We sell carts and handling gear from a catalogue to small assembly plants, and they keep asking for something that moves the carts by itself. I want a low, battery-driven carrier that drives under a standing cart, lifts it clear of the floor, takes it down the aisle and sets it down. Plan for 300 a year. Loaded carts weigh up to 600 kg. They are 1,200 mm square, have a flat underside 290 mm above the floor, and leave 1,100 mm clear between the legs both ways. The castors must come at least 25 mm off the floor, in 4 seconds or less. Nobody packs a cart neatly, so allow for a centre of gravity 80 mm off the middle in any direction and 800 mm above the floor.

Aisles are tight. The carrier has to turn on the spot under a lifted cart while the cart keeps facing the same way, and it should also swing a full cart a quarter turn within 3 seconds. I want 1.5 m/s empty and 1 m/s loaded. Floors have 4% ramps, where slower is fine, and joints with a 4 mm step. People walk in the same aisles, so it has to meet ISO 3691-4.

It charges itself between jobs at our 48 V, 15 A wall charger, which presses on two flat contacts centred 67 and 109 mm above the floor. Keep it under 200 kg, because some customers will take it up in a small goods lift. Most have one mechanic with hand tools, so fuses and the battery plug must be reachable without taking the thing apart.

## Design

**What the carts ask for**

The lowered top must pass under 290 mm and the raised top must reach at least 315. I set 260 and 320, a stroke of 60. My mass budget is 160 kg, but the groups add up to about 180, so I size on 180: 780 kg laden. The lift raises the payload and 65 kg of its own, 665 × 9.81 = 6.5 kN.

**1. Turning inside the cart's legs**

Two driven wheels on one cross axle turn the vehicle about its middle. Mecanum wheels would need four drives and would put small rollers on the floor joints. The body is 580 × 800 with 70 mm corners. Over the 13 mm bumpers it is 606 × 826 and sweeps a circle of 959 mm, inside the 1,100.

The deck turns on the same vertical axis, so the cart can stand still while the vehicle turns below. A fixed deck would swing the cart's 1,700 mm diagonal through the aisle.

**2. Six wheels that all stay loaded**

Four fixed castors with sprung drive wheels is the simple layout. A laden stop at 1.2 m/s² needs 780 × 1.2 = 936 N, so at a friction of 0.5 the springs must press with 1,870 N. The empty vehicle weighs only 1,770 N and would be lifted off its castors.

Instead, each drive wheel shares a rocker with a rear castor, and a cross beam carries both front castors. The body rests on three pivots, so the wheels' load grows with the cart's: about 1.7 kN on each drive wheel laden. A spring behind each rocker pivot, squeezed 9.5 mm at 72 N/mm, turns the rocker towards its drive wheel with 9.5 × 72 × 0.08 = 55 N m, which matters when empty.

The price is a triangular base. With the front castors trailing by 20 mm, its edge passes 135 mm from the middle. A 1.2 m/s² stop moves the resultant of a load 800 high, lifted by another 30, forward by 92 mm, which leaves 92 to the edge against the 80 allowed.

**3. Drives**

Each drive wheel has a 750 W servo and a 15:1 reducer: 200 rpm on a 180 mm wheel, or 1.9 m/s. Laden speed is limited to 1.2. A 4% ramp, a 0.25 m/s² start and 2% rolling resistance need about 655 N. The pair gives 2 × 33 / 0.09 = 733 N rated and 1,556 N at peak.

**4. Sixty millimetres from a crank**

A scissor with 300 mm arms and 60 mm between its pivots when down needs 6.5 / tan 11.5° = 32 kN from its actuator. I use a crank with a 31 mm throw. It pushes an 80 mm rod to two bell cranks joined by a tie, and their 60 mm arms raise the frame through four links.

The rod's force peaks near 7.5 kN. The greatest crank torque is near mid-stroke, 6.8 kN × 30.5 mm = 207 N m before friction, against 300 rated. The 300:1 reducer turns the 149° in 2.5 s. At the top the holding torque falls to about 54 N m, and the crank's dead centres lie only a millimetre beyond each end. Two 25 mm posts in bushed pedestals keep the frame upright and take the turning torque: 210 N m over 132 mm is 1.6 kN each.

**5. Turning the load without a slip ring**

A four-point slewing bearing with outer teeth takes weight and tilt in one unit. A 22-tooth pinion drives its 112 teeth behind a 40:1 reducer, giving 88°/s and 210 N m. A 600 kg cart 1.2 m square has 600 × 1.2² / 6 = 144 kg m², so a quarter turn takes about 2.1 s before bearing friction. The upper camera sits on the frame and looks up through the bearing, so nothing electrical turns.

**6. A chassis of flat plate**

At 300 a year, castings would tie up tooling for shapes that laser-cut plate gives. A 10 mm S355 base and two 10 mm spines are welded, stress-relieved, and only then milled and reamed where pivots, reducer and pedestals sit. The wheel bays have 40 mm inner corners, because the pivot load passes round them to the spines. The deck is 10 mm too; 15 mm would add 15 kg.

**7. A stepped steel shell that lets the scanner see**

The shell is 1.5 mm steel, rolled and welded. The front tier is only 165 high, and the upper tier runs back from it at 45°, so the scanner sees about 27° behind square on each side. Steel blocks radio, hence the acrylic windows: two of the four have an antenna behind them. The charging bars stand 1 mm out of an insulating block at the rear, behind the bumper's face.

**How the pieces are made**

- Chassis, rockers, beam, arms, rod, links, frame and deck: laser-cut S355, with fits finished after welding where they must line up.
- Brackets, trays and guards: laser-cut sheet, bent or rolled with inside radii that suit the tools.
- Pins and stub shafts: 42CrMo4, turned, induction hardened and ground for dry bushes.
- Pivot seats: C45, milled, both ears reamed in line.
- Wheel hubs, pedestals and deck hub: turned aluminium. The tyres are cast onto the wheel hubs.
- Pinion: 16MnCr5, hobbed and case hardened.
- Lamp lenses: moulded polycarbonate. The deck mat is die-cut rubber.
- Bought: servos, reducers, castors, slewing bearing, battery, scanner, safety controller, bushes and connectors.

**Cables**

Leads run along the spines and through their windows. They flex only at the rocker pivots and below the lift frame, with a clip at one end of each span. The front shell's leads end in two blind-mating connectors.

**Order of assembly and service**

1. Weld, relieve, machine and coat the chassis.
2. Fit the floor camera, servo drives and pedestals, then the lift gearmotor with crank and rod.
3. Lower in the bell cranks, shim them, and push in their stub shafts; join rod, front levers and tie with one pin.
4. Lower in the frame with its turning drive and slide the links onto their pins.
5. Fit rockers over their springs, then beam, guards and wheels.
6. Fit trays, electrics, scanner, battery and harness.
7. Slide on both shell halves, connect the rear one's leads and then the battery through the service opening, and shut its lid; add bumpers, hub and deck.

For service, a flush lid with four screws opens over the battery plug and all fuses but one. The deck stays on, raised, turned across and propped from the floor. The fuse of lift and turn opens from outside.

**Check against the brief**

- Payload 600 kg: lift torque met, 207 of 300 N m; proof load to be tested.
- Under the cart: met, 260 against 290. Castors 30 mm clear, 25 asked: met.
- Lift time: met, 2.5 s plus ramps against 4 s.
- Jam near the ends of the stroke: to be tested. The crank's lever shrinks to 9 mm at the top and 6 at the bottom, so the drive's full 420 N m would load the rod far beyond the 15 kN that the reducer's output takes. The drive's limit therefore falls with the lever and holds the rod to 14 kN: 14 × 9 = 126 N m at the top and 84 at the bottom. What the rotor's momentum adds in a jam is part of the test.
- Turning under the cart: met, 959 mm in 1,100.
- Quarter turn in 3 s: 2.1 s worked out; to be tested. The cart's corners then swing at up to 1.3 m/s, and those behind the vehicle are out of the scanner's sight: a second scanner has to watch the rear, and the rear shell must make room for it. The battery, the electrics on the trays and the service lid fill that end, and the display and the fuse of lift and turn sit in its flank, so how to step the shell back over them has to be worked out. The model below has neither the scanner nor its room; both must be in before it is released.
- Load 80 off and 800 high: stable in a 1.2 m/s² stop; the tyres' grip in that stop is to be tested. A load well beyond that can tip the body onto its stops.
- Speed: met, 1.9 and 1.2 m/s against 1.5 and 1. Ramps: met on torque, 655 of 733 N, at 0.6 m/s.
- 4 mm joints: met rolling, as raising 3.5 kN by 4 mm takes 14 J of the 390 held at 1 m/s, and from rest with a centred load: about 2.5 kN on the front castors needs 1.25 kN of push, and the drives have 1.56. Missed from rest with the load 80 forward: the front castors then carry about 3.5 kN and need half of that as push, more than the drives have or the tyres grip. After such a stop the controller has to back the vehicle off, with the rear scanner watching, and take the joint rolling; the run-up is to be tested.
- Charger: met on contact heights, 67 and 109 mm; docking to be tested. The charger then stands in the rear scanner's field, so only the bumper can guard the last 300 mm in reverse, and that runs at 0.05 m/s.
- ISO 3691-4: missed until a scanner watches the rear; the rest is to be assessed on the built vehicle.
- Under 200 kg: met by estimate, 160 budgeted and about 180 summed; to be weighed.
- Fuses and battery plug: the plug and main fuse are in reach with the deck raised and turned. The travel drives' fuses then lie about 100 mm in under the deck's edge, through a 96 mm gap, so that reach is to be tested. With a flat battery or a blown main fuse, a hand charger powers that move. Once up, the deck would hang over the mechanic's hands on the lift motor's brake alone, so two steel props come with the vehicle, loose and not in the model. They stand on the floor under the deck's ends, which reach 95 mm past the shell, and are 303 high under its 306. They go in before the lid comes off. Under the lid, a blown lift fuse would keep the deck down on top of it, and a blown turn fuse would keep the deck from turning off it. Lift and turn never run together, so they share one 20 A fuse: met, in a holder that opens from outside, in the rear shell's right flank. The main fuse guards the 4 mm² core that feeds it against a short, and the 20 A fuse guards it against overload.
- 300 a year: met, with moulds only for the lamp lenses and tyres, and no metal castings outside the bought units.
- Strength on joints: I estimate up to 265 MPa at the wheel bays' corners with the load off centre. The spines' weld toes beside the pivots see nearly as much. Both need a strain-gauge test. A weld toe like these stands 2 million cycles of only about 80 MPa, so before release their fatigue life has to be worked out for the lifts and joints of a working day, and the plate beside the pivots thickened if it falls short.

design.py (build123d, millimetres) builds the pieces and their assembly, and ends with product, the parts list, where each made piece names the folder of its shop programs. Its other words: bodies: what moves as one, the first standing still; joins: how the copies of a body hold; joints: a tree, each at 0 in the pose drawn; stops: copies that meet at the end of a range; loops: pins that close a linkage; couples: gears, screws, belts and cables; rolls: how it runs on the floor; springs: their two ends; cables: drawn only; order: each copy with the way it comes from, and how far; show: about six seconds of the product at work; along: threaded on before the wire is fixed; bends: pressed aside as the other moves; carries: the load of its use; yearly: how many are made in a year; spec: the ratings, loads, sizes and flows of such a product; drives: what moves each axis; tools: tool points with their payload. Part 1 of 4:

FILE: design.py
"""Low-profile latent lifting AGV: differential drive on rockers, crank lift, slewing deck. The front is -y; drawn with the deck raised."""
import math
from functools import cache

from build123d import *


# ---------------------------------------------------------------- body
WIDTH, LENGTH, CORNER = 580, 800, 70
CLEARANCE, BASE_T = 25, 10
SOLE = CLEARANCE + BASE_T  # top of the base plate
SPOT, SPOT_RIM, SPOT_R = 1, 4, 10  # seats milled in the base plate after welding: depth, room round the foot, corner radius
SEAT_Z = SOLE - SPOT
STEP_Z, TOP_Z, SKIN = 165, 210, 1.5
UNDER_TOP = TOP_Z - SKIN
SIDE, END = WIDTH / 2, LENGTH / 2
SEAM, WELD_GAP = 0.5, 0.1
NOSE_Y, NOSE_R, FLANK_Y, FLANK_R, RISER_END = -306, 100, -114, 40, -88
NOSE_X = SIDE - (FLANK_Y - NOSE_Y)  # the riser runs at 45 degrees
NOTCH_X, NOTCH_Y = 48, -394
OPENING_X, OPENING_Y, OPENING_RIM = 133, 205, 9
ARCH_R, ARCH_Z = 99, 99
BUMPER, BUMPER_Y = 13, 240
LAMP_Z, LAMP_H, LAMP_ANGLE = 59, 18, 44
LENS_BOSS_X, LAMP_BOARD_Z, LAMP_BOARD, LAMP_PLUG, PCB_T = 27, 52, (66, 20), (0, -5.5), 1.6
WINDOW, WINDOW_X, WINDOW_Z, WINDOW_T, WINDOW_SCREWS = (50, 100), 167, 102, 2, (41, 91)
PANEL_X, PANEL_Z, PANEL_T, TONGUE = 125, (52, 148), 2, (69, 57, 95)
PANEL_SCREW, PANEL_STUD = (90, 46), (46, 107)
STATUS_SLOT, STATUS_Z = (74, 30), 142
BUTTON_X, BUTTON_Z, WELL_X, WELL_Z = (82, 112), 132, 100, 94
WELL_D, WELL_WALL, STOP_WELL, SWITCH_WELL = 48, 2, 20, 26  # a stop button's head stands out of its well by more than its stroke, and behind the bumper's face
PENDANT, PENDANT_AT = (26, 12), (-35, 77)
PORTS, PORTS_AT, PORT_SCREWS = (56, 19), (35, 78), [(-12, 14), (12, 14), (-12, -14), (12, -14), (30, -16)]
REAR_STOP, SOCKET_AT, SOCKET, SOCKET_SCREWS = (-48, 162), (77, 145), (46, 23), [(-17, 37), (17, 37)]
BLOCK, BLOCK_Z, BLOCK_SCREW_X = (126, 63, 10), 88, 24
BAR, BAR_Y, BAR_SUNK, BAR_SCREW_X = (106, 14, 5), 21, 4, 35
DISPLAY, DISPLAY_AT, DISPLAY_TILT, DISPLAY_DEPTH, SCREEN = (92, 68), (266, 166), 11, 17, (80, 52)
SPEAKER_AT, SPEAKER, SPEAKER_STUDS = (-241, 96), 54, 44
SIDE_FUSE_AT, SIDE_FUSE_D, SIDE_FUSE_TAB = (155, 176.5), 16, (5, 41)  # the fuse of lift and turn, in the rear shell's right flank beside the bus block
BRACKET_Y, BRACKET_X, BRACKET_H, SHEET = (118, 300), 271, 25, 4
SUPPORT_Y, SUPPORT_AT = -56, (228, 98)  # the cover supports' middle, and their screws from it
DOCK, DOCK_X, DOCK_SCREWS, DOCK_NOSE, DOCK_Z = (46, 30, 22), 178, 60, (38, 12, 12), 194  # the connectors between front shell and chassis
DOCK_PLAY = 0.5  # round a dock plug's nose and ahead of it; the contacts float
HATCH, HATCH_Y, HATCH_R, LEDGE, LEDGE_T = (480, 264), 244, 30, 14, 3  # service opening over the battery, fuses and plugs
LID_SCREW_X, LID_SCREW_Y, LID_SCREW_PITCH = 201, 295, 80

# ---------------------------------------------------------------- chassis
SPINE_X, SPINE_T, SPINE_TOP, SPINE_LOW, SPINE_Y = 122, 10, 180, 58, 350
SPINE_OUT = SPINE_X + SPINE_T
WALL_Y, WALL_T = 180, 10
BAY_R = 40  # inner corners of the wheel bays, round which the base plate carries the rockers' load to the spines
PAD, PAD_GAP = (200, 10, 6), 4  # foam strips round the battery, squeezed by a third once strap and stop are screwed down
BATTERY, STRAP_Y, STRAP_PITCH = (2 * SPINE_X - 2, 145, SPINE_TOP - SOLE - PAD_GAP), 228, 24
BATTERY_Y = WALL_Y + WALL_T + BATTERY[1] / 2
BATTERY_STOP_Y, BATTERY_STOP_SCREWS = BATTERY_Y + BATTERY[1] / 2 + PAD_GAP, (160, 0, (0, 22))
STRAP_W, FUSE_X, HOOD_Y, HOOD_T = 64, 76, -190, 3
FUSE, FUSE_SCREWS, BUS, BUS_SCREWS, BUS_Y = (64, 26, 20), 76, (86, 46, 36), 98, 164
TRAY_Z, TRAY_Y, TRAY_X, TRAY_SCREWS, HANGER_Z = UNDER_TOP - 60, (108, 378), 258, (130, 230, 325), 167
SUPPORT_W, SUPPORT_PITCH = 132, 26
SUPPORT_SCREWS, DOCK_Y = tuple(SUPPORT_Y + k * SUPPORT_PITCH for k in (-1, 0, 1)), SUPPORT_Y - SUPPORT_W / 2 - 2
SHELF_X = 198  # centre line of the units on the trays
DRIVE, DRIVE_SCREWS, TRAVEL_DRIVE_AT, LIFT_DRIVE_AT, TURN_DRIVE_AT = (130, 72, 32), (120, 56), (147, 86), (-78, -32), (0, 140)
CONTROLLER, CONTROLLER_Y, RADIO, RADIO_Y = (100, 146, 42), 186, (100, 48, 26), 352
SAFETY, SAFETY_X, SAFETY_Y = (116, 110, 36), -200, 320
BOARD, BOARD_X, BOARD_SCREWS, BOARD_LIFT = (110, 62), -48, (100, 52), 5
# The board's side-entry plugs: the middle of the pins, and the way that the mouth faces in degrees from -y
BOARD_PLUGS = {"supply": (40, 8, 90), "drive logic": (45, -10, 90), "right brake": (37, -21, 0), "front lamps": (26, -24, 0), "panel": (9, -21, 0), "controller": (-16, -21, 0), "left brake": (-37, -21, 0),
               "safety controller": (-45, 0, 270), "release": (-33, 21, 180), "rear lamps": (-14, 24, 180), "charge contactor": (10, 21, 180), "rescue": (29, 17, 180)}
CONVERTER, CONVERTER_Y, CONTACTOR, CONTACTOR_Y, CONTACTOR_X = (100, 46, 24), 243, (36, 56, 44), 299, (162, 204)
SCANNER_Y, SCANNER_Z, SCANNER_SCREWS, STAND_Y, STAND_W, STAND_FOOT = -347, 120, (44, 14), -354, 36, 59
CAMERA_EARS, CAMERA_LIFT, CAMERA_WINDOW = 74, 50, (64, 50)  # the floor camera sees 119 x 93 of floor through the window

# ---------------------------------------------------------------- running gear
WHEEL_D, WHEEL_W, WHEEL_X, HUB_D, HUB_WEB, WHEEL_PCD, WHEEL_PILOT = 180, 44, 244, 142, 12, 52, 32
AXLE_Z = WHEEL_D / 2
# Pivots and springs give the drive wheels 45% of the laden weight and 70% of the empty one.
ROCKER_X, PLATE_T, PIVOT_Y, PIVOT_Z, SWING = 230, 15, 150, 80, 3
SPRING_WIRE, SPRING_D, SPRING_COILS, SPRING_FREE = 5, 32, 4.5, 57  # 72 N/mm; fitted, it turns its rocker onto the drive wheel with 55 N m
SPRING_Y, SPRING_SEAT, SPRING_TONGUE = PIVOT_Y + 80, (SPRING_D + 1, 2.5), (14, 8)  # it stands in a pocket of the base plate, round a tongue of the rocker
SPRING_Z = SOLE - SPRING_SEAT[1]
SPRING_FITTED = PIVOT_Z - SPRING_Z
BEAM_T, BEAM_NECK = 20, 35  # the trailing castors twist the beam, most of all beside their pads
SEAT, SEAT_EAR, SEAT_SLOT, SEAT_SCREWS, SEAT_H = (55, 74, 12), 40, 32.4, (38, 56), 64
BOSS_D, BOSS_L = 40, 30
BEAM_BUFFER, BEAM_BUFFER_X, BEAM_PRELOAD = (30, 15, 8), 85, 0.5  # diameter, height and stud; they pass a lean of the body on to the front castors
HEEL = PIVOT_Z - (PIVOT_Z - SEAT_Z - SEAT[2]) * math.cos(math.radians(SWING)) + SEAT[1] / 2 * math.sin(math.radians(SWING))
CASTOR_X, CASTOR_Y, CASTOR_H, CASTOR_D, TRAIL, CASTOR_PLATE, CASTOR_SCREWS, PAD_T = 197, 312, 105, 75, 20, 90, 70, 10
CASTOR_WELL = 130
PAD_CORNER, PAD_TURN = 11, 45  # the rear castors' plates are turned, so that their screws stand clear of the rocker
HAUNCH, PAD_FORK, PAD_PRONGS, PAD_PLAY = 50, 92, (34, 12), 0.3  # ahead of a rear castor's axis: where the rocker deepens, and where its pad ends; inner and outer prong
REDUCER, REDUCER_DEEP, REDUCER_PCD, REDUCER_PILOT, HYPOID, REDUCER_NECK = 114, 77, 98, 76, 10, 80
MOTOR_X, MOTOR_PLATE = 193, 16  # the left drive motor swings past the lift motor's end, 11 clear of it
REDUCER_X = ROCKER_X - PLATE_T / 2
GUARD_X = 241
BIG_SERVO = dict(frame=80, length=148, pilot=70, pcd=90, shaft=19, reach=35, screw=6, brake=True)  # IEC 80 flange
LIFT_SERVO = TURN_SERVO = dict(frame=60, length=120, pilot=50, pcd=70, shaft=14, reach=30, screw=5, brake=True)  # IEC 60 flange

# ---------------------------------------------------------------- lift
STROKE, ARM, ARM_SWING, ARM_Z, LINK, LINK_T, LINK_Y = 60, 60, 30, 150, 44, 12, 66
ARM_X, LEVER_X, LEVER_T, TUBE_D, ARM_HUB, EYE, PIN, STUB_PCD = 36, 82, 8, 40, 58, 30, 16, 37
END_PLAY, BUFFER = 0.5, 5  # at each face of a link; the rubber that takes the millimetre between each end of the stroke and the crank's dead centre
ARM_REACH = ARM * math.cos(math.radians(ARM_SWING))
LEAN = (ARM - ARM_REACH) / 2  # the links lean equally to both sides
ARM_Y = [y - LEAN - ARM_REACH for y in (-LINK_Y, LINK_Y)]
TIP_Z = ARM_Z + STROKE / 2
LUG_Z = TIP_Z + math.sqrt(LINK**2 - LEAN**2)
LINK_GAP = 1 + END_PLAY  # with the flange of its bush
SHIM, SHIM_PLAY = 1.2, 0.3  # a shim at each end of an arm tube is picked to suit the welded spines
LINK_X, TUBE_END = ARM_X + PLATE_T + LINK_GAP, SPINE_X - SHIM - SHIM_PLAY - 1.5
FORK = 2 * LEVER_T + LINK_GAP + LINK_T + END_PLAY  # over the two levers of a tube, which take the tie between them
THROW, ROD, CRANK_X, CRANK_T, CRANK_D, CRANK_PCD, CRANK_PILOT = 31, 80, 44, 20, 100, 60, 30
CRANK_EYE, CRANK_HEAD, CRANK_RECESS = 23, (27, 2), (28, 2.2)  # the crank pin's seat, its head, and the head's room in the crank's back
CRANK_Y, CRANK_Z = ARM_Y[0] - ROD, ARM_Z - ARM_REACH
CRANK_UP, CRANK_DOWN = (-math.degrees(math.acos((d * d + THROW**2 - ROD**2) / (2 * d * THROW))) for d in (ROD + STROKE / 2, ROD - STROKE / 2))
CRANK_PIN = (CRANK_Y + THROW * math.cos(math.radians(CRANK_UP)), CRANK_Z + THROW * math.sin(math.radians(CRANK_UP)))
CRANK_SCREWS, CRANK_DOWEL = (60, 120, 180, 240, 300), (-29, 17)
LIFT_REDUCER_D, LIFT_REDUCER_DEEP, LIFT_NOSE = 145, 66, 9
FOOT, FOOT_X, FOOT_SCREWS, FOOT_DOWEL = (76, 144, 24), CRANK_X - 46, (25, 108), (12.5, 65)
BELLY_SLOT, BELLY_X = (63, 74), CRANK_X - (LIFT_REDUCER_DEEP + LIFT_NOSE) / 2  # the reducer's round case hangs in the base plate
POST_D, PEDESTAL_D, PEDESTAL_FLANGE, PEDESTAL_PCD, POST_STOP, POST_SEAT = 25, 46, 72, 59, 116, 8
SENSOR_X, SENSOR_FOOT, SENSOR_SCREWS, SENSOR_SLOT = 69, 53, 40, 6
PIN_HEAD, PIN_HEAD_T = 22, 3
LEVER_HEAD, PULLER = (21, 2), (6, 8, 3)  # the lever pin's head; size, depth and run-out of the thread that draws it
KEEPER, KEEPER_EDGE, KEEPER_SCREWS = (18, 30, 3), 5, (0, 16, (-16, 0))  # a keeper plate after DIN 15058; its edge lies in a slot of the lever pin
TRIP = (STROKE + PIN_HEAD) / 2 - 0.5  # the edge of the tie pin's head reaches a limit switch half a millimetre before the end of the stroke
STUB_SPIGOT, PIVOT_BUSH, LINK_BUSH, BALL_SEAT = 25, 23, 18, 34.96  # seats of the stub shafts, wrapped bushes and spherical bearing GE20

# ---------------------------------------------------------------- deck
DECK, DECK_R, DECK_T, MAT_T, DECK_Z, DECK_HOLE, DECK_RING, EYEBOLT_Y = (520, 770), 70, 10, 4, 306, 150, 188, 230
DECK_RING_T, DECK_PCD, HUB_R, HUB_BORE = 3, 170, 114, 140
MAT, MAT_R, MAT_HOLE, MAT_EYE = (DECK[0] - 4, DECK[1] - 4), DECK_R - 2, DECK_RING + 1, 22
FRAME_Z, FRAME_R, FRAME_NOSE, GUARD_H = 246, 117.5, 46, 57
FRAME_T, RING_SEAT, FRAME_TOP = 16, 184, FRAME_Z + PLATE_T  # FRAME_TOP is the milled seat of the slewing ring
MODULE, RING_TEETH, PINION_TEETH, PINION_ANGLE, PINION_W, BACKLASH = 2, 112, 22, 114, 26, 0.15
INNER_PCD, OUTER_PCD, RING_BORE, RACE, RING_H, RING_STEP = 152, 204, 130, 178, 28, 3
RING_Z = FRAME_TOP + RING_STEP
HUB_Z = RING_Z + RING_H
CENTRES = MODULE * (RING_TEETH + PINION_TEETH) / 2
PINION_AT = (CENTRES * math.cos(math.radians(PINION_ANGLE)), CENTRES * math.sin(math.radians(PINION_ANGLE)))
TURN_REDUCER, TURN_SCREWS, TURN_PILOT, TURN_DROP, TURN_NECK = 64, 48, 44, 58, 50
HOME_AT, CAMERA_WAY, GROMMET_HOLE = (-90, 48), (0, -36), 18

# ---------------------------------------------------------------- screws
PITCH = {3: 0.5, 4: 0.7, 5: 0.8, 6: 1, 8: 1.25, 10: 1.5}
CLEAR = {3: 3.4, 4: 4.5, 5: 5.5, 6: 6.6, 8: 9, 10: 11}
CAP = {3: 5.5, 4: 7, 5: 8.5, 6: 10, 8: 13, 10: 16}
DOME = {3: 5.7, 4: 7.6, 5: 9.5, 6: 10.5, 8: 14}
KEY = {3: 2.5, 4: 3, 5: 4, 6: 5, 8: 6, 10: 8}
SUNK = 2.24  # ISO 10642 head over the thread
LEAD_IN = 0.5
EDGE_BREAK, BRUSHED = 0.4, 0.2  # cut edges: milled on the deck and the base plate, brushed by hand on sheet that is too large to tumble
CLINCH = {3: (4.2, 6.3, 1.5), 4: (5.4, 7.9, 2)}  # self-clinching nuts: hole, body, height
DOWEL, DOWEL_DEEP = (6, 16), 8.5  # ISO 2338 m6, shut in between two blind holes or pressed into the base plate
DOWEL_SLOT = (DOWEL[0] + 1, DOWEL[0] + 0.02)  # length and F8 width of a slot that only clocks its piece: it points at the fit that locates it
OVERSIZE = 0.04  # of a wrapped bush, before it is pressed into its H7 seat
ARM_BUSH_LEAD, LINK_BUSH_LEAD = 1.5, 1  # ISO 3547: a seat's chamfer clears the radius under the bush's flange
CLIP_WALL = 1.2
UP, DOWN = (Align.CENTER, Align.CENTER, Align.MIN), (Align.CENTER, Align.CENTER, Align.MAX)
X, Y, Z = Vector(1, 0, 0), Vector(0, 1, 0), Vector(0, 0, 1)
BOTH = (1, -1)


def polar(r, angle):
    return (r * math.cos(math.radians(angle)), r * math.sin(math.radians(angle)))


def circle(pcd, count, start=0):
    return [polar(pcd / 2, start + 360 * k / count) for k in range(count)]


def grid(across, along, at=(0, 0)):
    return [(at[0] + i * across / 2, at[1] + j * along / 2) for i in (BOTH if across else (0,)) for j in (BOTH if along else (0,))]


def on(point, normal, x_dir):
    return Plane(origin=point, x_dir=x_dir, z_dir=normal).location


def holes(points, d, z=0):
    """Through holes along z."""
    with Locations(*[(*p, z) for p in points]):
        Hole(d / 2)


def seats(points, d, *faces, lead=LEAD_IN):
    """Through holes for a fit, with a lead-in on each of the given faces; z = 0 is the underside."""
    holes(points, d)
    with Locations(*[Pos(*p, z) * Rot(0 if z else 180, 0, 0) for p in points for z in faces]):
        Cone(d / 2, d / 2 + lead, lead, align=DOWN, mode=Mode.SUBTRACT)


def sunk_holes(points, m, z):
    with Locations(*[(*p, z) for p in points]):
        CounterSinkHole(CLEAR[m] / 2, SUNK * m / 2, counter_sink_angle=90)


def blind_seats(places, d, depth, lead=LEAD_IN):
    """Reamed holes with a lead-in, down the places' z."""
    with Locations(*places):
        CounterSinkHole(d / 2, d / 2 + lead, depth, 90)


def dowel_slot(place, depth):
    """A slot for a dowel, with a lead-in; it lies along the place's x and runs down its z."""
    with BuildSketch(Plane(place), mode=Mode.PRIVATE) as slot:
        SlotOverall(*DOWEL_SLOT)
    extrude(slot.sketch, amount=-depth, mode=Mode.SUBTRACT)
    with BuildSketch(Plane(place).reverse(), mode=Mode.PRIVATE) as mouth:
        SlotOverall(*(size + 2 * LEAD_IN for size in DOWEL_SLOT))
    extrude(mouth.sketch, amount=LEAD_IN, taper=45, mode=Mode.SUBTRACT)


def radial_below(point):
    """A place on the underside, with its x pointing away from the axis."""
    return on((*point, 0), -Z, (*point, 0))


def cut_edges(blank, t):
    """The square edges round both faces of a blank that is t thick. Fasteners' holes are left out: heads cover them, and clinch nuts need theirs sharp."""
    normals = {}
    for face in blank.faces():
        for edge in face.edges():
            normals.setdefault(edge, []).append(face.normal_at(edge @ 0.5))
    square = [edge for edge, n in normals.items() if n[0].dot(n[-1]) < 0.5]
    return [edge for edge in square if abs(edge.length - t) > 0.01 and not (edge.is_closed and CLEAR[3] <= 2 * edge.radius <= CLEAR[10])]


def blind_threads(places, m, depth, drilled=0):
    """Tapped holes that run down the places' z; the tap drill goes on by 'drilled'."""
    with Locations(*places):
        Cylinder(m / 2, depth, align=DOWN, mode=Mode.SUBTRACT)
        if drilled:
            Cylinder(round(m - PITCH[m] + 0.01, 1) / 2, depth + drilled, align=DOWN, mode=Mode.SUBTRACT)


def half_section(profile):
    """A turned piece's half section, from (radius, z) points."""
    return Face(Wire.make_polygon([(r, 0, z) for r, z in profile]))


def strip(points, radii, t):
    """Section of bent sheet: points and radii of one face, the metal t thick on its left."""
    p = [Vector(*q) for q in points]
    ways = [(b - a).normalized() for a, b in zip(p, p[1:])]
    lefts = [Z.cross(w) for w in ways]
    mitres = [lefts[0], *((a + b) / (1 + a.dot(b)) for a, b in zip(lefts, lefts[1:])), lefts[-1]]
    q = [a + m * t for a, m in zip(p, mitres)]
    with BuildSketch(mode=Mode.PRIVATE) as section:
        with BuildLine():
            FilletPolyline(*p, radius=radii)
            FilletPolyline(*q, radius=[r - math.copysign(t, a.cross(b).Z) for r, a, b in zip(radii, ways, ways[1:])])
            Line(p[0], q[0])
            Line(p[-1], q[-1])
        make_face()
    return section.sketch


def lever(length, big, small):
    """Two round ends joined by their tangents, along +x."""
    a = math.degrees(math.acos((big - small) / length))
    (x0, y0), (x1, y1) = polar(big, a), polar(small, a)
    with BuildSketch(mode=Mode.PRIVATE) as outline:
        with BuildLine():
            ThreePointArc((x0, y0), (-big, 0), (x0, -y0))
            Line((x0, -y0), (length + x1, -y1))
            ThreePointArc((length + x1, -y1), (length + small, 0), (length + x1, y1))
            Line((length + x1, y1), (x0, y0))
        make_face()
    return outline.sketch


def spur(teeth, first=0):
    """Involute spur teeth, 20 degrees, with a tooth centred on the angle 'first'."""
    r = MODULE * teeth / 2
    base, root, tip = r * math.cos(math.radians(20)), r - 1.25 * MODULE, r + MODULE
    inv = lambda radius: math.degrees(math.tan(a := math.acos(min(base / radius, 1))) - a)
    half = lambda radius: math.degrees((math.pi * MODULE - BACKLASH) / 4 / r) + inv(r) - inv(radius)
    start, step = max(base, root + 0.7), 360 / teeth
    foot = half(start) + math.degrees(0.5 / root)
    edges = []
    for k in range(teeth):
        c = first + k * step
        for s in BOTH:
            edges.append(Edge.make_line(polar(root, c + s * foot), polar(start, c + s * half(start))))
            edges.append(Edge.make_three_point_arc(*[polar(v, c + s * half(v)) for v in (start, (start + tip) / 2, tip)]))
        edges.append(Edge.make_three_point_arc(*[polar(tip, c + s * half(tip)) for s in (-1, 0, 1)]))
        edges.append(Edge.make_line(polar(root, c + foot), polar(root, c + step - foot)))
    return Face(Wire(edges))


# ================================================================ chassis
FRONT, REAR = Plane.XZ.offset(END), Plane.XZ.offset(-END)  # sketch x and y are the product's x and z
SEATS = [Pos(ROCKER_X, PIVOT_Y, SEAT_Z), Pos(-ROCKER_X, PIVOT_Y, SEAT_Z) * Rot(0, 0, 180), Pos(0, -CASTOR_Y, SEAT_Z) * Rot(0, 0, -90)]
SEAT_DOWELS, BEAM_BUFFERS, SPRINGS = grid(0, SEAT_SCREWS[1]), grid(2 * BEAM_BUFFER_X, 0, (0, -CASTOR_Y)), grid(2 * ROCKER_X, 0, (0, SPRING_Y))
FOOT_DOWELS = [(FOOT_X + s * FOOT_DOWEL[0], CRANK_Y + s * FOOT_DOWEL[1]) for s in BOTH]
BRACKETS = [(s * BRACKET_X, e * y) for e in (-1, 1) for y in BRACKET_Y for s in BOTH]
FOOT_HOLES = [(FOOT_X + k * FOOT_SCREWS[0], CRANK_Y + s * FOOT_SCREWS[1] / 2) for s in BOTH for k in (-1, 0, 1)]
PEDESTAL_HOLES = [(x, y + s * LINK_Y) for s in (-1, 1) for x, y in circle(PEDESTAL_PCD, 4, 45)]
FLAT_DRIVES = [Pos(*LIFT_DRIVE_AT, SOLE) * Rot(0, 0, 90), Pos(*TURN_DRIVE_AT, SOLE) * Rot(0, 0, 180)]
SENSOR_HOLES = grid(0, SENSOR_SCREWS, (SENSOR_FOOT, ARM_Y[1]))
STAND_HOLES = grid(2 * STAND_FOOT, STAND_W - 12, (0, STAND_Y))
CHAIN_AT, BUMPER_NOTCH = (281, 248), (22, 12, 262)


def clip_eye(d):
    """Where a P-clip holds its cable, from the foot of its screw; the cable runs along y."""
    return (d / 2 + CLIP_WALL + 5, 0, d / 2 + CLIP_WALL)


# Clips at the fixed ends of the four cables that follow the lift, with each cable's diameter
LIFT_CLIPS = [(on((-SPINE_X, 105, 138), X, Z), 7), (on((-SPINE_X, 105, 158), X, Z), 4), (on((-SPINE_X, -28, 140), X, -Y), 4), (on((-92, 155, SOLE), Z, -X), 4)]


def spots(place, points):
    return [tuple((place * Pos(*p)).position)[:2] for p in points]


BASE_THREADS = {6: BRACKETS + BEAM_BUFFERS + spots(Pos(0, BATTERY_STOP_Y), grid(*BATTERY_STOP_SCREWS)), 5: SENSOR_HOLES + STAND_HOLES + [CHAIN_AT],
                4: grid(CAMERA_EARS, 0) + spots(LIFT_CLIPS[3][0], [(0, 0)]) + [p for drive in FLAT_DRIVES for p in spots(drive, grid(*DRIVE_SCREWS))]}
# The milled seats of the pivots and of the lift's reducer, as middle and size, and of the guide pedestals
BASE_SPOTS = [(p, SEAT[:2]) for p in grid(2 * ROCKER_X, 0, (0, PIVOT_Y))] + [((0, -CASTOR_Y), SEAT[1::-1]), ((FOOT_X, CRANK_Y), FOOT[:2])]
PEDESTAL_SPOT, PEDESTAL_SPIGOT, GUIDES = PEDESTAL_FLANGE + SPOT_RIM, 40, grid(0, 2 * LINK_Y)
SPOT_THREADS = {8: [p for seat in SEATS for p in spots(seat, grid(*SEAT_SCREWS))], 6: PEDESTAL_HOLES}
BASE_DOWELS, FOOT_SUNK = [p for seat in SEATS for p in spots(seat, SEAT_DOWELS)] + FOOT_DOWELS, [on((*p, 0), -Z, X) for p in FOOT_HOLES]


def base_blank():
    """The base plate without its milled seats and edges."""
    with BuildPart() as plate:
        with BuildSketch() as plan:
            RectangleRounded(WIDTH, LENGTH, CORNER)
            with Locations((SIDE, 0), (-SIDE, 0)):
                RectangleRounded(2 * (SIDE - SPINE_OUT - 9), 160, BAY_R, mode=Mode.SUBTRACT)  # wheel and reducer
            with GridLocations(2 * CASTOR_X, 2 * CASTOR_Y, 2, 2):
                Circle(CASTOR_WELL / 2, mode=Mode.SUBTRACT)
            with Locations(*grid(0, 2 * BUMPER_NOTCH[2], (SIDE, 0))):
                SlotOverall(2 * BUMPER_NOTCH[0], BUMPER_NOTCH[1], mode=Mode.SUBTRACT)  # the bumpers' leads
            fillet([v for v in plan.vertices() if abs(v.X) > SIDE - 1 and abs(v.Y) < END - CORNER - 1], 2)
            RectangleRounded(*CAMERA_WINDOW, 5, mode=Mode.SUBTRACT)
            with Locations((BELLY_X, CRANK_Y)):
                RectangleRounded(*BELLY_SLOT, 5, mode=Mode.SUBTRACT)
        extrude(amount=BASE_T)
        holes(GUIDES, PEDESTAL_SPIGOT)
    return plate.part


def make_base_plate():
    floor = BASE_T - SPOT
    with BuildPart() as plate:
        add(base_blank())
        chamfer(cut_edges(plate.part, BASE_T), EDGE_BREAK)
        with BuildSketch(Plane.XY.offset(BASE_T)):
            for middle, (w, d) in BASE_SPOTS:
                with Locations(middle):
                    RectangleRounded(w + 2 * SPOT_RIM, d + 2 * SPOT_RIM, SPOT_R)
            with Locations(*GUIDES):
                Circle(PEDESTAL_SPOT / 2)
        extrude(amount=-SPOT, mode=Mode.SUBTRACT)
        with Locations(*[(*p, BASE_T) for p in SPRINGS]):
            Hole(SPRING_SEAT[0] / 2, SPRING_SEAT[1])
        seats(GUIDES, PEDESTAL_SPIGOT, floor)
        seats(BASE_DOWELS, DOWEL[0], 0, floor)
        for m, points in [*BASE_THREADS.items(), *SPOT_THREADS.items()]:
            seats(points, m, 0, lead=EDGE_BREAK)  # tapped from below
        with Locations(*FOOT_SUNK):
            CounterSinkHole(CLEAR[10] / 2, SUNK * 10 / 2, counter_sink_angle=90)
    return plate.part


STUB_SEATS = [(y, ARM_Z) for y in ARM_Y]
SPINE_M5 = [(y + u, z + v) for y, z in STUB_SEATS for u, v in circle(STUB_PCD, 4, 45)] + [(y, HANGER_Z) for y in TRAY_SCREWS + SUPPORT_SCREWS]
SPINE_M4 = grid(*DRIVE_SCREWS, TRAVEL_DRIVE_AT) + [tuple(place.position)[1:] for place, _ in LIFT_CLIPS[:3]]
STRAP_THREADS, STRAP_TAP = [on((y + s * STRAP_PITCH / 2, SPINE_TOP, SPINE_T / 2), Y, X) for y in (STRAP_Y, HOOD_Y) for s in BOTH], (11, 3)


def make_spine():
    """Sketch x and y are the product's y and z."""
    with BuildPart() as spine:
        with BuildSketch() as side:
            Polygon((-SPINE_Y, SOLE), (SPINE_Y, SOLE), (SPINE_Y, SPINE_TOP), (-230, SPINE_TOP), (-270, 140), (-270, SPINE_LOW), (-SPINE_Y, SPINE_LOW), align=None)
            fillet([v for v in side.vertices() if v.Y > SOLE], 8)
            with Locations((CRANK_Y, CRANK_Z + 4)):
                RectangleRounded(80, 92, 8, mode=Mode.SUBTRACT)  # the way to the crank; with the left drive motor off, the lift motor draws out here with its plugs
            with Locations((-80, 93)):
                RectangleRounded(70, 62, 15, mode=Mode.SUBTRACT)  # the way to the lever pin's keeper
            with Locations((40, 88)):
                RectangleRounded(60, 60, 15, mode=Mode.SUBTRACT)  # cable ways
            with Locations((147, 138)):
                SlotOverall(50, 22, mode=Mode.SUBTRACT)
            with Locations((280, 90)):
                RectangleRounded(90, 70, 15, mode=Mode.SUBTRACT)
        extrude(amount=SPINE_T)
        seats(STUB_SEATS, STUB_SPIGOT, 0, SPINE_T)
        holes(SPINE_M5, 5)
        holes(SPINE_M4, 4)
        blind_threads(STRAP_THREADS, 5, *STRAP_TAP)
    return spine.part


def make_cross_wall():
    with BuildPart() as wall:
        with BuildSketch():
            Rectangle(2 * SPINE_X, SPINE_TOP - SOLE - 20, align=(Align.CENTER, Align.MIN))
            with Locations((-55, 70), (55, 70)):
                RectangleRounded(80, 64, 15, mode=Mode.SUBTRACT)
        extrude(amount=WALL_T)
    return wall.part


def make_battery_stop():
    """Its upright faces the battery on y = 0; with it off and the strap slackened, the battery slides out to the rear."""
    with BuildPart() as stop:
        extrude(Plane.YZ * strip([(0, 28), (0, 0), (34, 0)], [2 * SHEET], SHEET), amount=PAD[0] / 2 + 5, both=True)
        holes(grid(*BATTERY_STOP_SCREWS), CLEAR[6])
    return stop.part


STRAP_SCREWS, FUSE_HOLES, BOARD_HOLES = grid(2 * SPINE_X + SPINE_T, STRAP_PITCH), grid(FUSE_SCREWS, 0, (FUSE_X, 0)), grid(*BOARD_SCREWS, (BOARD_X, 0))


def make_battery_strap():
    with BuildPart() as strap:
        with BuildSketch():
            RectangleRounded(2 * SPINE_OUT + 6, STRAP_W, 4)
        extrude(amount=SHEET)
        holes(STRAP_SCREWS, CLEAR[5])
        holes(FUSE_HOLES, 4)
        holes(BOARD_HOLES, 3)
    return strap.part


def make_crank_guard():
    """Lies on the spines and floors the top's opening over the crank. Its flange backs the scanner's notch and carries the rim above it."""
    rear, nose, flange = ARM_Y[0] - 8 - HOOD_Y, NOSE_Y + 5 - HOOD_Y, 70
    right = [(SPINE_OUT + 3, rear), (SPINE_OUT + 3, nose + 39), (102, nose + 11), (flange, nose + 10)]
    with BuildPart() as guard:
        with BuildSketch():
            Polygon(*right[::-1], *[(-x, y) for x, y in right], align=None)
        extrude(amount=HOOD_T, dir=Z)
        extrude(Plane.YZ * strip([(nose, UNDER_TOP - SPINE_TOP), (nose, 0), (0, 0)], [2 * HOOD_T], HOOD_T), amount=flange, both=True)
        holes(STRAP_SCREWS, CLEAR[5])
    return guard.part


BRACKET_THREAD = on((SIDE - SKIN - BRACKET_X, 0, BRACKET_H), X, Y)


def make_shell_bracket():
    """The foot's slot is the origin; the upright, toward +x, takes a shell screw."""
    face = BRACKET_THREAD.position.X
    with BuildPart() as bracket:
        extrude(Plane.XZ * strip([(-9, 0), (face, 0), (face, BRACKET_H + 7)], [2 * SHEET], SHEET), amount=10, both=True)
        with BuildSketch():
            SlotCenterToCenter(2, CLEAR[6])  # it is set against the shell
        extrude(amount=SHEET, mode=Mode.SUBTRACT)
        with Locations(BRACKET_THREAD):
            Hole(2)
    return bracket.part


DOCK_HOLES = grid(DOCK_SCREWS, 0, (0, DOCK[1] / 2))
SUPPORT_THREADS, SUPPORT_TIP = grid(0, 2 * SUPPORT_AT[1], (SUPPORT_AT[0], 0)) + grid(DOCK_SCREWS, 2 * (SUPPORT_Y - DOCK_Y) - DOCK[1], (DOCK_X, 0)), SUPPORT_AT[0] + 10


def make_cover_support():
    """Hangs on either spine between the stub shafts; carries the tops of both shell halves and, at its front, a dock socket."""
    with BuildPart() as support:
        extrude(Plane.XZ * strip([(SUPPORT_TIP, UNDER_TOP), (SPINE_OUT, UNDER_TOP), (SPINE_OUT, HANGER_Z - 9)], [2 * SHEET], SHEET), amount=SUPPORT_W / 2, both=True)
        with BuildSketch(Plane.YZ):
            with Locations(*grid(SUPPORT_W, 0, (0, HANGER_Z - 9))):
                RectangleRounded(60, 44, 8)  # clears the stub shafts
            with Locations(*[(y - SUPPORT_Y, HANGER_Z) for y in SUPPORT_SCREWS]):
                Circle(CLEAR[5] / 2)
        extrude(amount=SPINE_OUT + SHEET, mode=Mode.SUBTRACT)
        with BuildSketch(Plane.XY.offset(UNDER_TOP)):
            with Locations((SUPPORT_AT[0], 0)):
                SlotCenterToCenter(2 * SUPPORT_AT[1], 2 * (SUPPORT_TIP - SUPPORT_AT[0]), rotation=90)
        extrude(amount=-SHEET)
        with BuildSketch(Plane.XY.offset(UNDER_TOP)):
            with Locations((DOCK_X + 6, 0)):
                RectangleRounded(64, 80, 15)
        extrude(amount=-SHEET, mode=Mode.SUBTRACT)
        holes(SUPPORT_THREADS, 4, UNDER_TOP)
    return support.part


def ear_holes(size):
    """The four, or two, fixing holes of a boxed unit."""
    return grid(size[0] - 10, size[1] - 16) if size[0] > 60 else grid(0, size[1] - 10)


def tray(side, threads):
    with BuildPart() as shelf:
        section = strip([(SPINE_OUT, HANGER_Z + 10), (SPINE_OUT, TRAY_Z - SHEET), (TRAY_X, TRAY_Z - SHEET)], [2 * SHEET], SHEET)
        extrude(Plane.XZ.offset(-TRAY_Y[0]) * (section if side > 0 else section.mirror(Plane.YZ)), amount=TRAY_Y[1] - TRAY_Y[0], dir=Y)
        with Locations(*[on((side * (SPINE_OUT + SHEET), y, HANGER_Z), side * X, Y) for y in TRAY_SCREWS]):
            Hole(CLEAR[5] / 2, SHEET)
        holes(threads, 4, TRAY_Z)
    return shelf.part


CONTROLLER_AT, SAFETY_AT = Pos(-SHELF_X, CONTROLLER_Y, TRAY_Z), Pos(SAFETY_X, SAFETY_Y, TRAY_Z)
BUS_AT, RADIO_AT = Pos(SHELF_X, BUS_Y, TRAY_Z) * Rot(0, 0, -90), Pos(SHELF_X, RADIO_Y, TRAY_Z)
CONVERTER_AT, CONTACTORS = Pos(SHELF_X, CONVERTER_Y, TRAY_Z), [Pos(x, CONTACTOR_Y, TRAY_Z) for x in CONTACTOR_X]
LEFT_TRAY_HOLES = spots(CONTROLLER_AT, ear_holes(CONTROLLER)) + spots(SAFETY_AT, ear_holes(SAFETY))
RIGHT_TRAY_HOLES = [*spots(BUS_AT, grid(BUS_SCREWS, 0)), *spots(CONVERTER_AT, ear_holes(CONVERTER)), *spots(RADIO_AT, ear_holes(RADIO)), *[p for c in CONTACTORS for p in spots(c, ear_holes(CONTACTOR))]]


def make_left_tray():
    return tray(-1, LEFT_TRAY_HOLES)


def make_right_tray():
    return tray(1, RIGHT_TRAY_HOLES)


def make_scanner_stand():
    h, leg, toe = SCANNER_Z - SOLE - SHEET, 41, STAND_FOOT + 8
    with BuildPart() as stand:
        section = strip([(-toe, 0), (-leg, 0), (-leg, h), (leg, h), (leg, 0), (toe, 0)], [2 * SHEET, SHEET, SHEET, 2 * SHEET], SHEET)
        extrude(Plane.XZ * section, amount=STAND_W / 2, both=True)
        holes([(x, y - STAND_Y) for x, y in STAND_HOLES], CLEAR[5])
        holes(grid(*SCANNER_SCREWS), CLEAR[4])
    return stand.part


def make_sensor_bracket():
    h = CRANK_Z - SOLE
    with BuildPart() as bracket:
        extrude(Plane.XZ * strip([(SENSOR_FOOT - 8, 0), (SENSOR_X + SHEET, 0), (SENSOR_X + SHEET, h + 9)], [2 * SHEET], SHEET), amount=TRIP + SENSOR_SLOT / 2 + 10, both=True)
        holes(grid(0, SENSOR_SCREWS, (SENSOR_FOOT, 0)), CLEAR[5])
        with BuildSketch(Plane.YZ.offset(SENSOR_X)):
            with Locations(*grid(2 * TRIP, 0, (0, h))):
                SlotCenterToCenter(SENSOR_SLOT, 8.4)  # each switch is set in its slot
        extrude(amount=SHEET, mode=Mode.SUBTRACT)
    return bracket.part


def make_wheel_guard():
    """Lines the right arch, in the product's coordinates."""
    toe, r = BRACKET_Y[0] + 11, ARCH_R + SKIN
    with BuildPart() as guard:
        with BuildSketch(Plane.YZ.offset(GUARD_X)):
            with Locations((0, ARCH_Z)):
                Circle(r)
                Circle(ARCH_R, mode=Mode.SUBTRACT)
                Rectangle(2 * r, r, align=(Align.CENTER, Align.MAX), mode=Mode.SUBTRACT)
            leg = strip([(ARCH_R, ARCH_Z), (ARCH_R, SOLE), (toe, SOLE)], [2 * SKIN], SKIN)
            add([leg, leg.mirror(Plane.YZ)])
        extrude(amount=SIDE - SKIN - WELD_GAP - GUARD_X)
        with BuildSketch(Plane.XY.offset(SOLE)):
            with Locations(*grid(0, 2 * PIVOT_Y, (ROCKER_X, 0))):
                RectangleRounded(SEAT[0] + 6, SEAT[1] + 6, 3)  # clears the pivot seat
        extrude(amount=SKIN, mode=Mode.SUBTRACT)
        with Locations(*[(BRACKET_X, s * BRACKET_Y[0], SOLE + SKIN) for s in BOTH]):
            Hole(CLEAR[6] / 2, SKIN)
    return guard.part


# ================================================================ shell, in the product's coordinates
LAMPS = [on((s * (SIDE - CORNER), e * (END - CORNER), LAMP_Z), s * X + e * Y, Z.cross(s * X + e * Y)) for e in (-1, 1) for s in BOTH]
SHELL_SCREW_Z = [SOLE + BRACKET_H + SKIN, SOLE + BRACKET_H]  # the inner brackets stand on the wheel guards' feet


def window_screws(e):
    return [on((x, e * END, z), e * Y, X) for centre in grid(2 * WINDOW_X, 0, (0, WINDOW_Z)) for x, z in grid(*WINDOW_SCREWS, centre)]


def shell_wall(e):
    """The U-shaped wall of the front (e = -1) or the rear, with the openings that both have."""
    with BuildPart() as wall:
        section = strip([(e * SIDE, e * SEAM), (e * SIDE, e * END), (-e * SIDE, e * END), (-e * SIDE, e * SEAM)], [CORNER, CORNER], SKIN)
        extrude(Pos(0, 0, SOLE) * section, amount=TOP_Z - SOLE, dir=Z)
        with BuildSketch(Plane.YZ):
            SlotCenterPoint((0, 0), (0, ARCH_Z), 2 * ARCH_R)
            with Locations(*[(e * y, z) for y, z in zip(BRACKET_Y, SHELL_SCREW_Z)]):
                Circle(CLEAR[4] / 2)
        extrude(amount=SIDE, both=True, mode=Mode.SUBTRACT)
        with BuildSketch(FRONT if e < 0 else REAR):
            with Locations(*grid(2 * WINDOW_X, 0, (0, WINDOW_Z))):
                RectangleRounded(WINDOW[0] - 14, WINDOW[1] - 22, 4)
        extrude(amount=SKIN, both=True, mode=Mode.SUBTRACT)
        with Locations(*window_screws(e)):
            Hole(CLINCH[3][0] / 2, SKIN)
        for lamp in LAMPS[:2] if e < 0 else LAMPS[2:]:
            wedge = [polar(2 * CORNER, 90 + s * LAMP_ANGLE) for s in BOTH]
            extrude(lamp * Face(Wire.make_polygon([(0, 0, 0), *[(u, 0, v) for u, v in wedge]])), amount=LAMP_H / 2, both=True, mode=Mode.SUBTRACT)
    return wall.part


def front_wall_blank():
    with BuildPart() as wall:
        add(shell_wall(-1))
        with Locations((0, RISER_END, STEP_Z)):
            Box(WIDTH, END, TOP_Z, align=(Align.CENTER, Align.MAX, Align.MIN), mode=Mode.SUBTRACT)  # lower tier
        with BuildSketch(FRONT) as cut:
            (low, high), (wide, narrow, tip) = PANEL_Z, TONGUE
            Polygon((-PANEL_X, low), (PANEL_X, low), (PANEL_X, high), (wide, high), (narrow, tip), (-narrow, tip), (-wide, high), (-PANEL_X, high), align=None)
            fillet(cut.vertices(), 3)
            with Locations((0, STATUS_Z)):
                SlotOverall(*STATUS_SLOT)
            with Locations(*PANEL_THREADS):
                Circle(CLEAR[4] / 2)
        extrude(amount=-SKIN, mode=Mode.SUBTRACT)
        with BuildSketch(Plane.YZ.offset(SIDE)):
            with Locations(SPEAKER_AT):
                with Locations((0, 0), *circle(14, 6), *circle(27, 6, 30), *circle(40, 12)):
                    Circle(1.25)
        extrude(amount=-SKIN, mode=Mode.SUBTRACT)
    return wall.part


def make_front_wall():
    with BuildPart() as wall:
        add(front_wall_blank())
        chamfer(cut_edges(wall.part, SKIN), BRUSHED)
    return wall.part


def rear_wall_blank():
    with BuildPart() as wall:
        add(shell_wall(1))
        with BuildSketch(REAR):
            with Locations(REAR_STOP):
                Circle(WELL_D / 2)
            with Locations(SOCKET_AT):
                RectangleRounded(SOCKET[0] + 0.6, SOCKET[1] + 0.6, 2)
                with Locations(*SOCKET_SCREWS):
                    Circle(CLEAR[3] / 2)
            with Locations((0, BLOCK_Z)):
                RectangleRounded(BLOCK[0] + 2 * SEAM, BLOCK[1] + 2 * SEAM, 3 + SEAM)
        extrude(amount=SKIN, mode=Mode.SUBTRACT)
        with BuildSketch(Plane.YZ.offset(SIDE)):
            with Locations(DISPLAY_AT):
                RectangleRounded(*DISPLAY, 2)
            with Locations(SIDE_FUSE_AT):
                Circle(SIDE_FUSE_D / 2 + 0.1)
        extrude(amount=-SKIN, mode=Mode.SUBTRACT)
    return wall.part


def make_rear_wall():
    with BuildPart() as wall:
        add(rear_wall_blank())
        chamfer(cut_edges(wall.part, SKIN), BRUSHED)
    return wall.part


def upper_tier(inset, back):
    """Plan of the upper tier's front half, drawn in by inset, as far as y = back."""
    x, y, slip = SIDE - inset, NOSE_Y + inset, inset * math.tan(math.radians(22.5))
    right = [(x, back), (x, FLANK_Y + slip), (NOSE_X - slip, y)]
    with BuildSketch(mode=Mode.PRIVATE) as plan:
        with BuildLine():
            FilletPolyline(*right, *[(-u, v) for u, v in right[::-1]], radius=[r - inset for r in (FLANK_R, NOSE_R, NOSE_R, FLANK_R)])
            Line((x, back), (-x, back))
        make_face()
    return plan.sketch


def make_step_plate():
    inset = SKIN + WELD_GAP
    with BuildPart() as step:
        with BuildSketch():
            RectangleRounded(WIDTH - 2 * inset, LENGTH - 2 * inset, CORNER - inset)
            with Locations((0, RISER_END)):
                Rectangle(WIDTH, LENGTH, align=(Align.CENTER, Align.MIN), mode=Mode.SUBTRACT)
            add(upper_tier(12, 0), mode=Mode.SUBTRACT)
            with Locations((0, NOTCH_Y)):
                RectangleRounded(2 * NOTCH_X, 200, 12, align=(Align.CENTER, Align.MIN), mode=Mode.SUBTRACT)  # scanner
        extrude(amount=SKIN)
    return step.part


def riser_blank():
    with BuildPart() as riser:
        section = strip([(NOTCH_X, NOSE_Y), (NOSE_X, NOSE_Y), (SIDE, FLANK_Y), (SIDE, RISER_END)], [NOSE_R, FLANK_R], SKIN)
        extrude(section, amount=(TOP_Z - STEP_Z) / 2, both=True)
    return riser.part


def make_riser():
    """The upper tier's front wall on the right; turned over, it is the left one."""
    with BuildPart() as riser:
        add(riser_blank())
        chamfer(cut_edges(riser.part, SKIN), BRUSHED)
    return riser.part


def make_front_top():
    with BuildPart() as top:
        with BuildSketch(mode=Mode.PRIVATE) as opening:
            add(upper_tier(OPENING_RIM, 10))
            Rectangle(2 * OPENING_X, LENGTH, mode=Mode.INTERSECT)
        with BuildSketch():
            add(upper_tier(SKIN + WELD_GAP, -SEAM))
            add(opening.sketch, mode=Mode.SUBTRACT)
        extrude(amount=SKIN)
        holes(grid(2 * SUPPORT_AT[0], 0, (0, SUPPORT_Y - SUPPORT_AT[1])), CLEAR[4])
    return top.part


def make_rear_top():
    inset = SKIN + WELD_GAP
    with BuildPart() as top:
        with BuildSketch():
            RectangleRounded(WIDTH - 2 * inset, LENGTH - 2 * inset, CORNER - inset)
            with Locations((0, SEAM)):
                Rectangle(WIDTH, LENGTH, align=(Align.CENTER, Align.MAX), mode=Mode.SUBTRACT)
            add(hatch(0), mode=Mode.SUBTRACT)
            RectangleRounded(2 * OPENING_X, 2 * OPENING_Y, 5, mode=Mode.SUBTRACT)
        extrude(amount=SKIN)
        holes(grid(2 * SUPPORT_AT[0], 0, (0, SUPPORT_Y + SUPPORT_AT[1])), CLEAR[4])
    return top.part


def hatch(grown):
    """Plan of the service opening, grown all round."""
    with BuildSketch(mode=Mode.PRIVATE) as plan:
        with Locations((0, HATCH_Y)):
            RectangleRounded(HATCH[0] + 2 * grown, HATCH[1] + 2 * grown, HATCH_R + grown)
    return plan.sketch


LID_SCREWS = grid(2 * LID_SCREW_X, LID_SCREW_PITCH, (0, LID_SCREW_Y))

def make_lid_ledge():
    """Welded under the rim of the service opening."""
    with BuildPart() as ledge:
        with BuildSketch():
            add(hatch(10))
            add(hatch(-LEDGE), mode=Mode.SUBTRACT)
            Rectangle(2 * OPENING_X + 4, 2 * OPENING_Y, mode=Mode.SUBTRACT)
            with Locations(*grid(LID_SCREW_X + HATCH[0] / 2, LID_SCREW_PITCH, (0, LID_SCREW_Y))):
                SlotCenterToCenter(HATCH[0] / 2 - LID_SCREW_X, LEDGE)  # lugs for the lid's screws
        extrude(amount=LEDGE_T)
        holes(LID_SCREWS, 4)
    return ledge.part


def lid_blank():
    with BuildPart() as lid:
        with BuildSketch():
            add(hatch(-SEAM))
            RectangleRounded(2 * OPENING_X, 2 * OPENING_Y, 5, mode=Mode.SUBTRACT)
        extrude(amount=SKIN)
        holes(LID_SCREWS, CLEAR[4])
    return lid.part


def make_service_lid():
    """Lies flush in the rear top, and comes off with the deck on. With the deck raised, turned across and propped, the battery's plug, all fuses but that of lift and turn, and the ends of the rear shell's leads are then in reach."""
    with BuildPart() as lid:
        add(lid_blank())
        chamfer(cut_edges(lid.part, SKIN), BRUSHED)
    return lid.part


def make_display_well():
    """A tray whose floor, z = -SKIN to 0, leans back behind the flank; its rim lies on the wall."""
    (w, h), slope = (DISPLAY[0] / 2 + 1, DISPLAY[1] / 2 + 1), math.tan(math.radians(DISPLAY_TILT))
    rim = lambda y: DISPLAY_DEPTH + slope * y
    with BuildPart() as well:
        Box(2 * w, 2 * h, SKIN, align=DOWN)
        for s in BOTH:
            leg = lambda half, height: strip([(half - 1, -SKIN), (half + 2 * SKIN, -SKIN), (half + 2 * SKIN, height)], [2 * SKIN], SKIN)
            extrude(Rot(0, 0, 90 * s) * (Plane.XZ * leg(h, min(rim(s * (h + SKIN)), rim(s * (h + 2 * SKIN))))), amount=w, both=True)
            extrude(Rot(0, 0, 90 - 90 * s) * (Plane.XZ * leg(w, rim(h))), amount=h, both=True)
        split(bisect_by=Plane((0, 0, DISPLAY_DEPTH), z_dir=(0, -slope, 1)), keep=Keep.BOTTOM)
        Box(*SCREEN, 2 * SKIN, mode=Mode.SUBTRACT)
    return well.part


PANEL_THREADS, STUD_HOLE = grid(2 * PANEL_SCREW[0], 0, (0, PANEL_SCREW[1])), 5.7


def make_control_panel():
    """Sketch x and y are the product's x and z; its face is z = PANEL_T."""
    with BuildPart() as panel:
        with BuildSketch():
            with Locations((0, SOLE + 4)):
                RectangleRounded(2 * PANEL_X + 12, PANEL_Z[1] + 2 - SOLE, 4, align=(Align.CENTER, Align.MIN))
            with Locations((0, STATUS_Z + 6)):
                RectangleRounded(STATUS_SLOT[0] + 20, 60, 6, mode=Mode.SUBTRACT)
            with Locations(PENDANT_AT):
                SlotOverall(PENDANT[0] + 0.4, PENDANT[1] + 0.4, mode=Mode.SUBTRACT)
            with Locations(PORTS_AT):
                Rectangle(PORTS[0] + 0.6, PORTS[1] + 0.6, mode=Mode.SUBTRACT)
        extrude(amount=PANEL_T)
        holes([(s * x, BUTTON_Z) for x in BUTTON_X for s in BOTH], 19.2)
        holes(grid(2 * WELL_X, 0, (0, WELL_Z)), WELL_D)
        holes(spots(Pos(*PORTS_AT), PORT_SCREWS), CLEAR[3])
        holes(grid(2 * PANEL_STUD[0], 0, (0, PANEL_STUD[1])), STUD_HOLE)
        holes(PANEL_THREADS, CLINCH[4][0])
    return panel.part


def well_profile(depth, hole):
    r = WELL_D / 2
    return [(hole / 2, -depth - WELL_WALL), (r + WELL_WALL - 0.5, -depth - WELL_WALL), (r + WELL_WALL, -depth - WELL_WALL + 0.5), (r + WELL_WALL, 0), (r, 0), (r, -depth), (hole / 2, -depth)]


STOP_WELL_PROFILE, SWITCH_WELL_PROFILE = well_profile(STOP_WELL, 16.2), well_profile(SWITCH_WELL, 22.3)  # panel holes of 16 and 22 mm controls
STOP_NOTCH, SWITCH_NOTCH = (9.8, 1.7), (12.95, 3.2)  # IEC 60947-5-1 key recesses


def make_stop_well():
    with BuildPart() as well:
        revolve(half_section(STOP_WELL_PROFILE), Axis.Z)
        with Locations((0, 0, -STOP_WELL)):
            Box(*STOP_NOTCH, WELL_WALL, align=(Align.MIN, Align.CENTER, Align.MAX), mode=Mode.SUBTRACT)
    return well.part


def make_switch_well():
    with BuildPart() as well:
        revolve(half_section(SWITCH_WELL_PROFILE), Axis.Z)
        with Locations((0, 0, -SWITCH_WELL)):
            Box(*SWITCH_NOTCH, WELL_WALL, align=(Align.MIN, Align.CENTER, Align.MAX), mode=Mode.SUBTRACT)
    return well.part


def make_radio_window():
    with BuildPart() as window:
        with BuildSketch():
            RectangleRounded(*WINDOW, 4)
        extrude(amount=WINDOW_T)
        holes(grid(*WINDOW_SCREWS), CLEAR[3])
    return window.part


LENS_R, LENS_X, LENS_WALL = CORNER - SKIN, 52, 2


def make_lamp_lens():
    """The corner's axis is y; the light leaves along z."""
    with BuildPart() as lens:
        for r0, r1, half, w0, w1 in ((LENS_R - LENS_WALL, LENS_R, LENS_X, LAMP_H + 6.8, LAMP_H + 7), (LENS_R, CORNER + 0.5, 47.2, LAMP_H - 0.4, LAMP_H - 0.6)):  # flange, window
            with BuildSketch(mode=Mode.PRIVATE) as section:
                Polygon((r0, -w0 / 2), (r1, -w1 / 2), (r1, w1 / 2), (r0, w0 / 2), align=None)
            band = revolve(section.sketch, Axis.Y, mode=Mode.PRIVATE)
            add(band & Box(2 * half, 2 * w0, 2 * r1, align=UP, mode=Mode.PRIVATE))
        with Locations(*[(s * LENS_BOSS_X, 0, LAMP_BOARD_Z) for s in BOTH]):
            Cone(3, 3.2, 11, align=UP)
            Cone(1.19, 1.1, 9, align=UP, mode=Mode.SUBTRACT)
    return lens.part


def make_lamp_board():
    with BuildPart() as board:
        with BuildSketch():
            RectangleRounded(*LAMP_BOARD, 2)
        extrude(amount=PCB_T)
        holes(grid(2 * LENS_BOSS_X, 0), 3.2)
    return board.part


def make_safety_board():
    with BuildPart() as board:
        with BuildSketch():
            RectangleRounded(*BOARD, 2)
        extrude(amount=PCB_T)
        holes(grid(*BOARD_SCREWS), 3.2)
    return board.part


SLEEVE, SLEEVE_HOLE = (4.3, 7, BLOCK[2] - BAR_SUNK), 7.3  # brass sleeves carry the current and the screws' load through the block


def make_block_carrier():
    """Welded behind the rear wall, it holds the charging block flush, so that the bumper stands 12 proud of the bars. The block lies on z = 0."""
    half, rim = BLOCK[1] / 2 + 2 * SKIN + 1, BLOCK[2] - SKIN
    with BuildPart() as carrier:
        extrude(Plane.YZ * strip([(-half, rim), (-half, -SKIN), (half, -SKIN), (half, rim)], [2 * SKIN] * 2, SKIN), amount=BLOCK[0] / 2 - 8, both=True)
        with BuildSketch():
            with Locations(*grid(0, 2 * BAR_Y)):
                SlotCenterToCenter(2 * BAR_SCREW_X, 16)  # clears the bars' terminals
        extrude(amount=-SKIN, mode=Mode.SUBTRACT)
        holes(grid(2 * BLOCK_SCREW_X, 0), CLEAR[5])
    return carrier.part


def make_charging_block():
    with BuildPart() as block:
        with BuildSketch():
            RectangleRounded(*BLOCK[:2], 3)
        extrude(amount=BLOCK[2])
        with BuildSketch(Plane.XY.offset(BLOCK[2])):
            with Locations(*grid(0, 2 * BAR_Y)):
                RectangleRounded(BAR[0] + 0.4, BAR[1] + 0.4, 4.2)
        extrude(amount=-BAR_SUNK, mode=Mode.SUBTRACT)
        holes(grid(2 * BAR_SCREW_X, 2 * BAR_Y), SLEEVE_HOLE)
        sunk_holes(grid(2 * BLOCK_SCREW_X, 0), 5, BLOCK[2])
    return block.part


def make_contact_bar():
    with BuildPart() as bar:
        with BuildSketch():
            RectangleRounded(*BAR[:2], 4)
        extrude(amount=BAR[2])
        holes(grid(2 * BAR_SCREW_X, 0), 4)
    return bar.part


def make_bumper():
    with BuildPart() as bumper:
        extrude(strip([(SIDE + BUMPER, BUMPER_Y), (SIDE + BUMPER, END + BUMPER), (-SIDE - BUMPER, END + BUMPER), (-SIDE - BUMPER, BUMPER_Y)], [CORNER + BUMPER] * 2, BUMPER), amount=BUMPER, dir=-Z)
        outer = lambda p: abs(p.X) > SIDE + BUMPER - 1 or p.Y > END + BUMPER - 1
        fillet([e for e in bumper.edges() if outer(e @ 0) and outer(e @ 1) and abs((e @ 0).Z - (e @ 1).Z) < 1], 5)
    return bumper.part


# ================================================================ running gear
HUB_PROFILE = [(WHEEL_PILOT / 2 + 0.5, 0), (HUB_D / 2, 0), (HUB_D / 2, WHEEL_W - 0.5), (HUB_D / 2 - 0.5, WHEEL_W), (65, WHEEL_W), (63.5, WHEEL_W - 1.5),
               (58, HUB_WEB + 3), (55, HUB_WEB), (WHEEL_PILOT / 2, HUB_WEB), (WHEEL_PILOT / 2, 0.5)]


def make_wheel_hub():
    with BuildPart() as hub:
        revolve(half_section(HUB_PROFILE), Axis.Z)
        holes(circle(WHEEL_PCD, 6), CLEAR[8])
    return hub.part


def make_tyre():
    """Polyurethane rubber of 92 Shore A, cast onto the hub."""
    with BuildPart() as tyre:
        Cylinder(WHEEL_D / 2, WHEEL_W - 0.5, align=UP)
        fillet(tyre.edges().filter_by(GeomType.CIRCLE), 5)
        holes([(0, 0)], HUB_D)
    return tyre.part


PAD_TOP = CASTOR_H + PAD_T


def make_rocker_arm():
    """Sketch x and y are the product's y and z."""
    toe, eye, seat = CASTOR_Y + 22, REDUCER / 2 + 3, SPRING_D / 2 + 7
    under = [(0, HEEL), (PIVOT_Y + 46, HEEL), (SPRING_Y - seat, PIVOT_Z), (SPRING_Y + seat, PIVOT_Z), (CASTOR_Y - HAUNCH, CASTOR_H), (CASTOR_Y - HAUNCH, PAD_TOP)]
    with BuildPart() as arm:
        with BuildSketch() as side:
            Polygon(*under, (toe, PAD_TOP), (toe, PAD_TOP + 16), (CASTOR_Y - 65, PAD_TOP + 23), (0, PAD_TOP + 23), align=None)
            fillet([v for v in side.vertices() if 0 < v.X < toe and abs(v.Y - PAD_TOP) > 1], 8)
            with Locations((SPRING_Y, PIVOT_Z)):
                RectangleRounded(SPRING_TONGUE[0], 2 * SPRING_TONGUE[1], 4)
            with Locations((0, AXLE_Z)):
                Circle(eye)
            fillet([v for v in side.vertices() if 10 < v.X < eye], 15)
        extrude(amount=PLATE_T)
        seats([(0, AXLE_Z)], REDUCER_PILOT, 0, PLATE_T)
        holes(spots(Pos(0, AXLE_Z), circle(REDUCER_PCD, 8, 22.5)), CLEAR[8])
        holes([(PIVOT_Y, PIVOT_Z)], BOSS_D + 0.4)
    return arm.part


def make_castor_beam():
    """Sketch x and y are the product's x and z."""
    toe = CASTOR_X + 42
    sole = SOLE + BEAM_BUFFER[1] - BEAM_PRELOAD
    right = [(45, HEEL), (60, sole), (BEAM_BUFFER_X + 22, sole), (CASTOR_X - 52, PAD_TOP), (toe, PAD_TOP), (toe, PAD_TOP + 12),
             (CASTOR_X - 32, PAD_TOP + BEAM_NECK), (CASTOR_X - 62, PAD_TOP + BEAM_NECK), (60, PIVOT_Z + 33)]
    with BuildPart() as beam:
        with BuildSketch() as side:
            Polygon(*right, *[(-x, z) for x, z in right[::-1]], align=None)
            fillet([v for v in side.vertices() if abs(v.X) < toe], 12)
        extrude(amount=BEAM_T)
        holes([(0, PIVOT_Z)], BOSS_D + 0.4)
    return beam.part


def make_pivot_boss():
    with BuildPart() as boss:
        Cylinder(BOSS_D / 2, BOSS_L, align=UP)
        chamfer(boss.edges().filter_by(GeomType.CIRCLE), LEAD_IN)
        seats([(0, 0)], PIVOT_BUSH, 0, BOSS_L)
    return boss.part


def make_castor_pad():
    with BuildPart() as pad:
        with BuildSketch():
            RectangleRounded(CASTOR_PLATE + 2, CASTOR_PLATE + 2, PAD_CORNER)
        extrude(amount=PAD_T)
        holes(grid(CASTOR_SCREWS, CASTOR_SCREWS), CLEAR[8])
    return pad.part
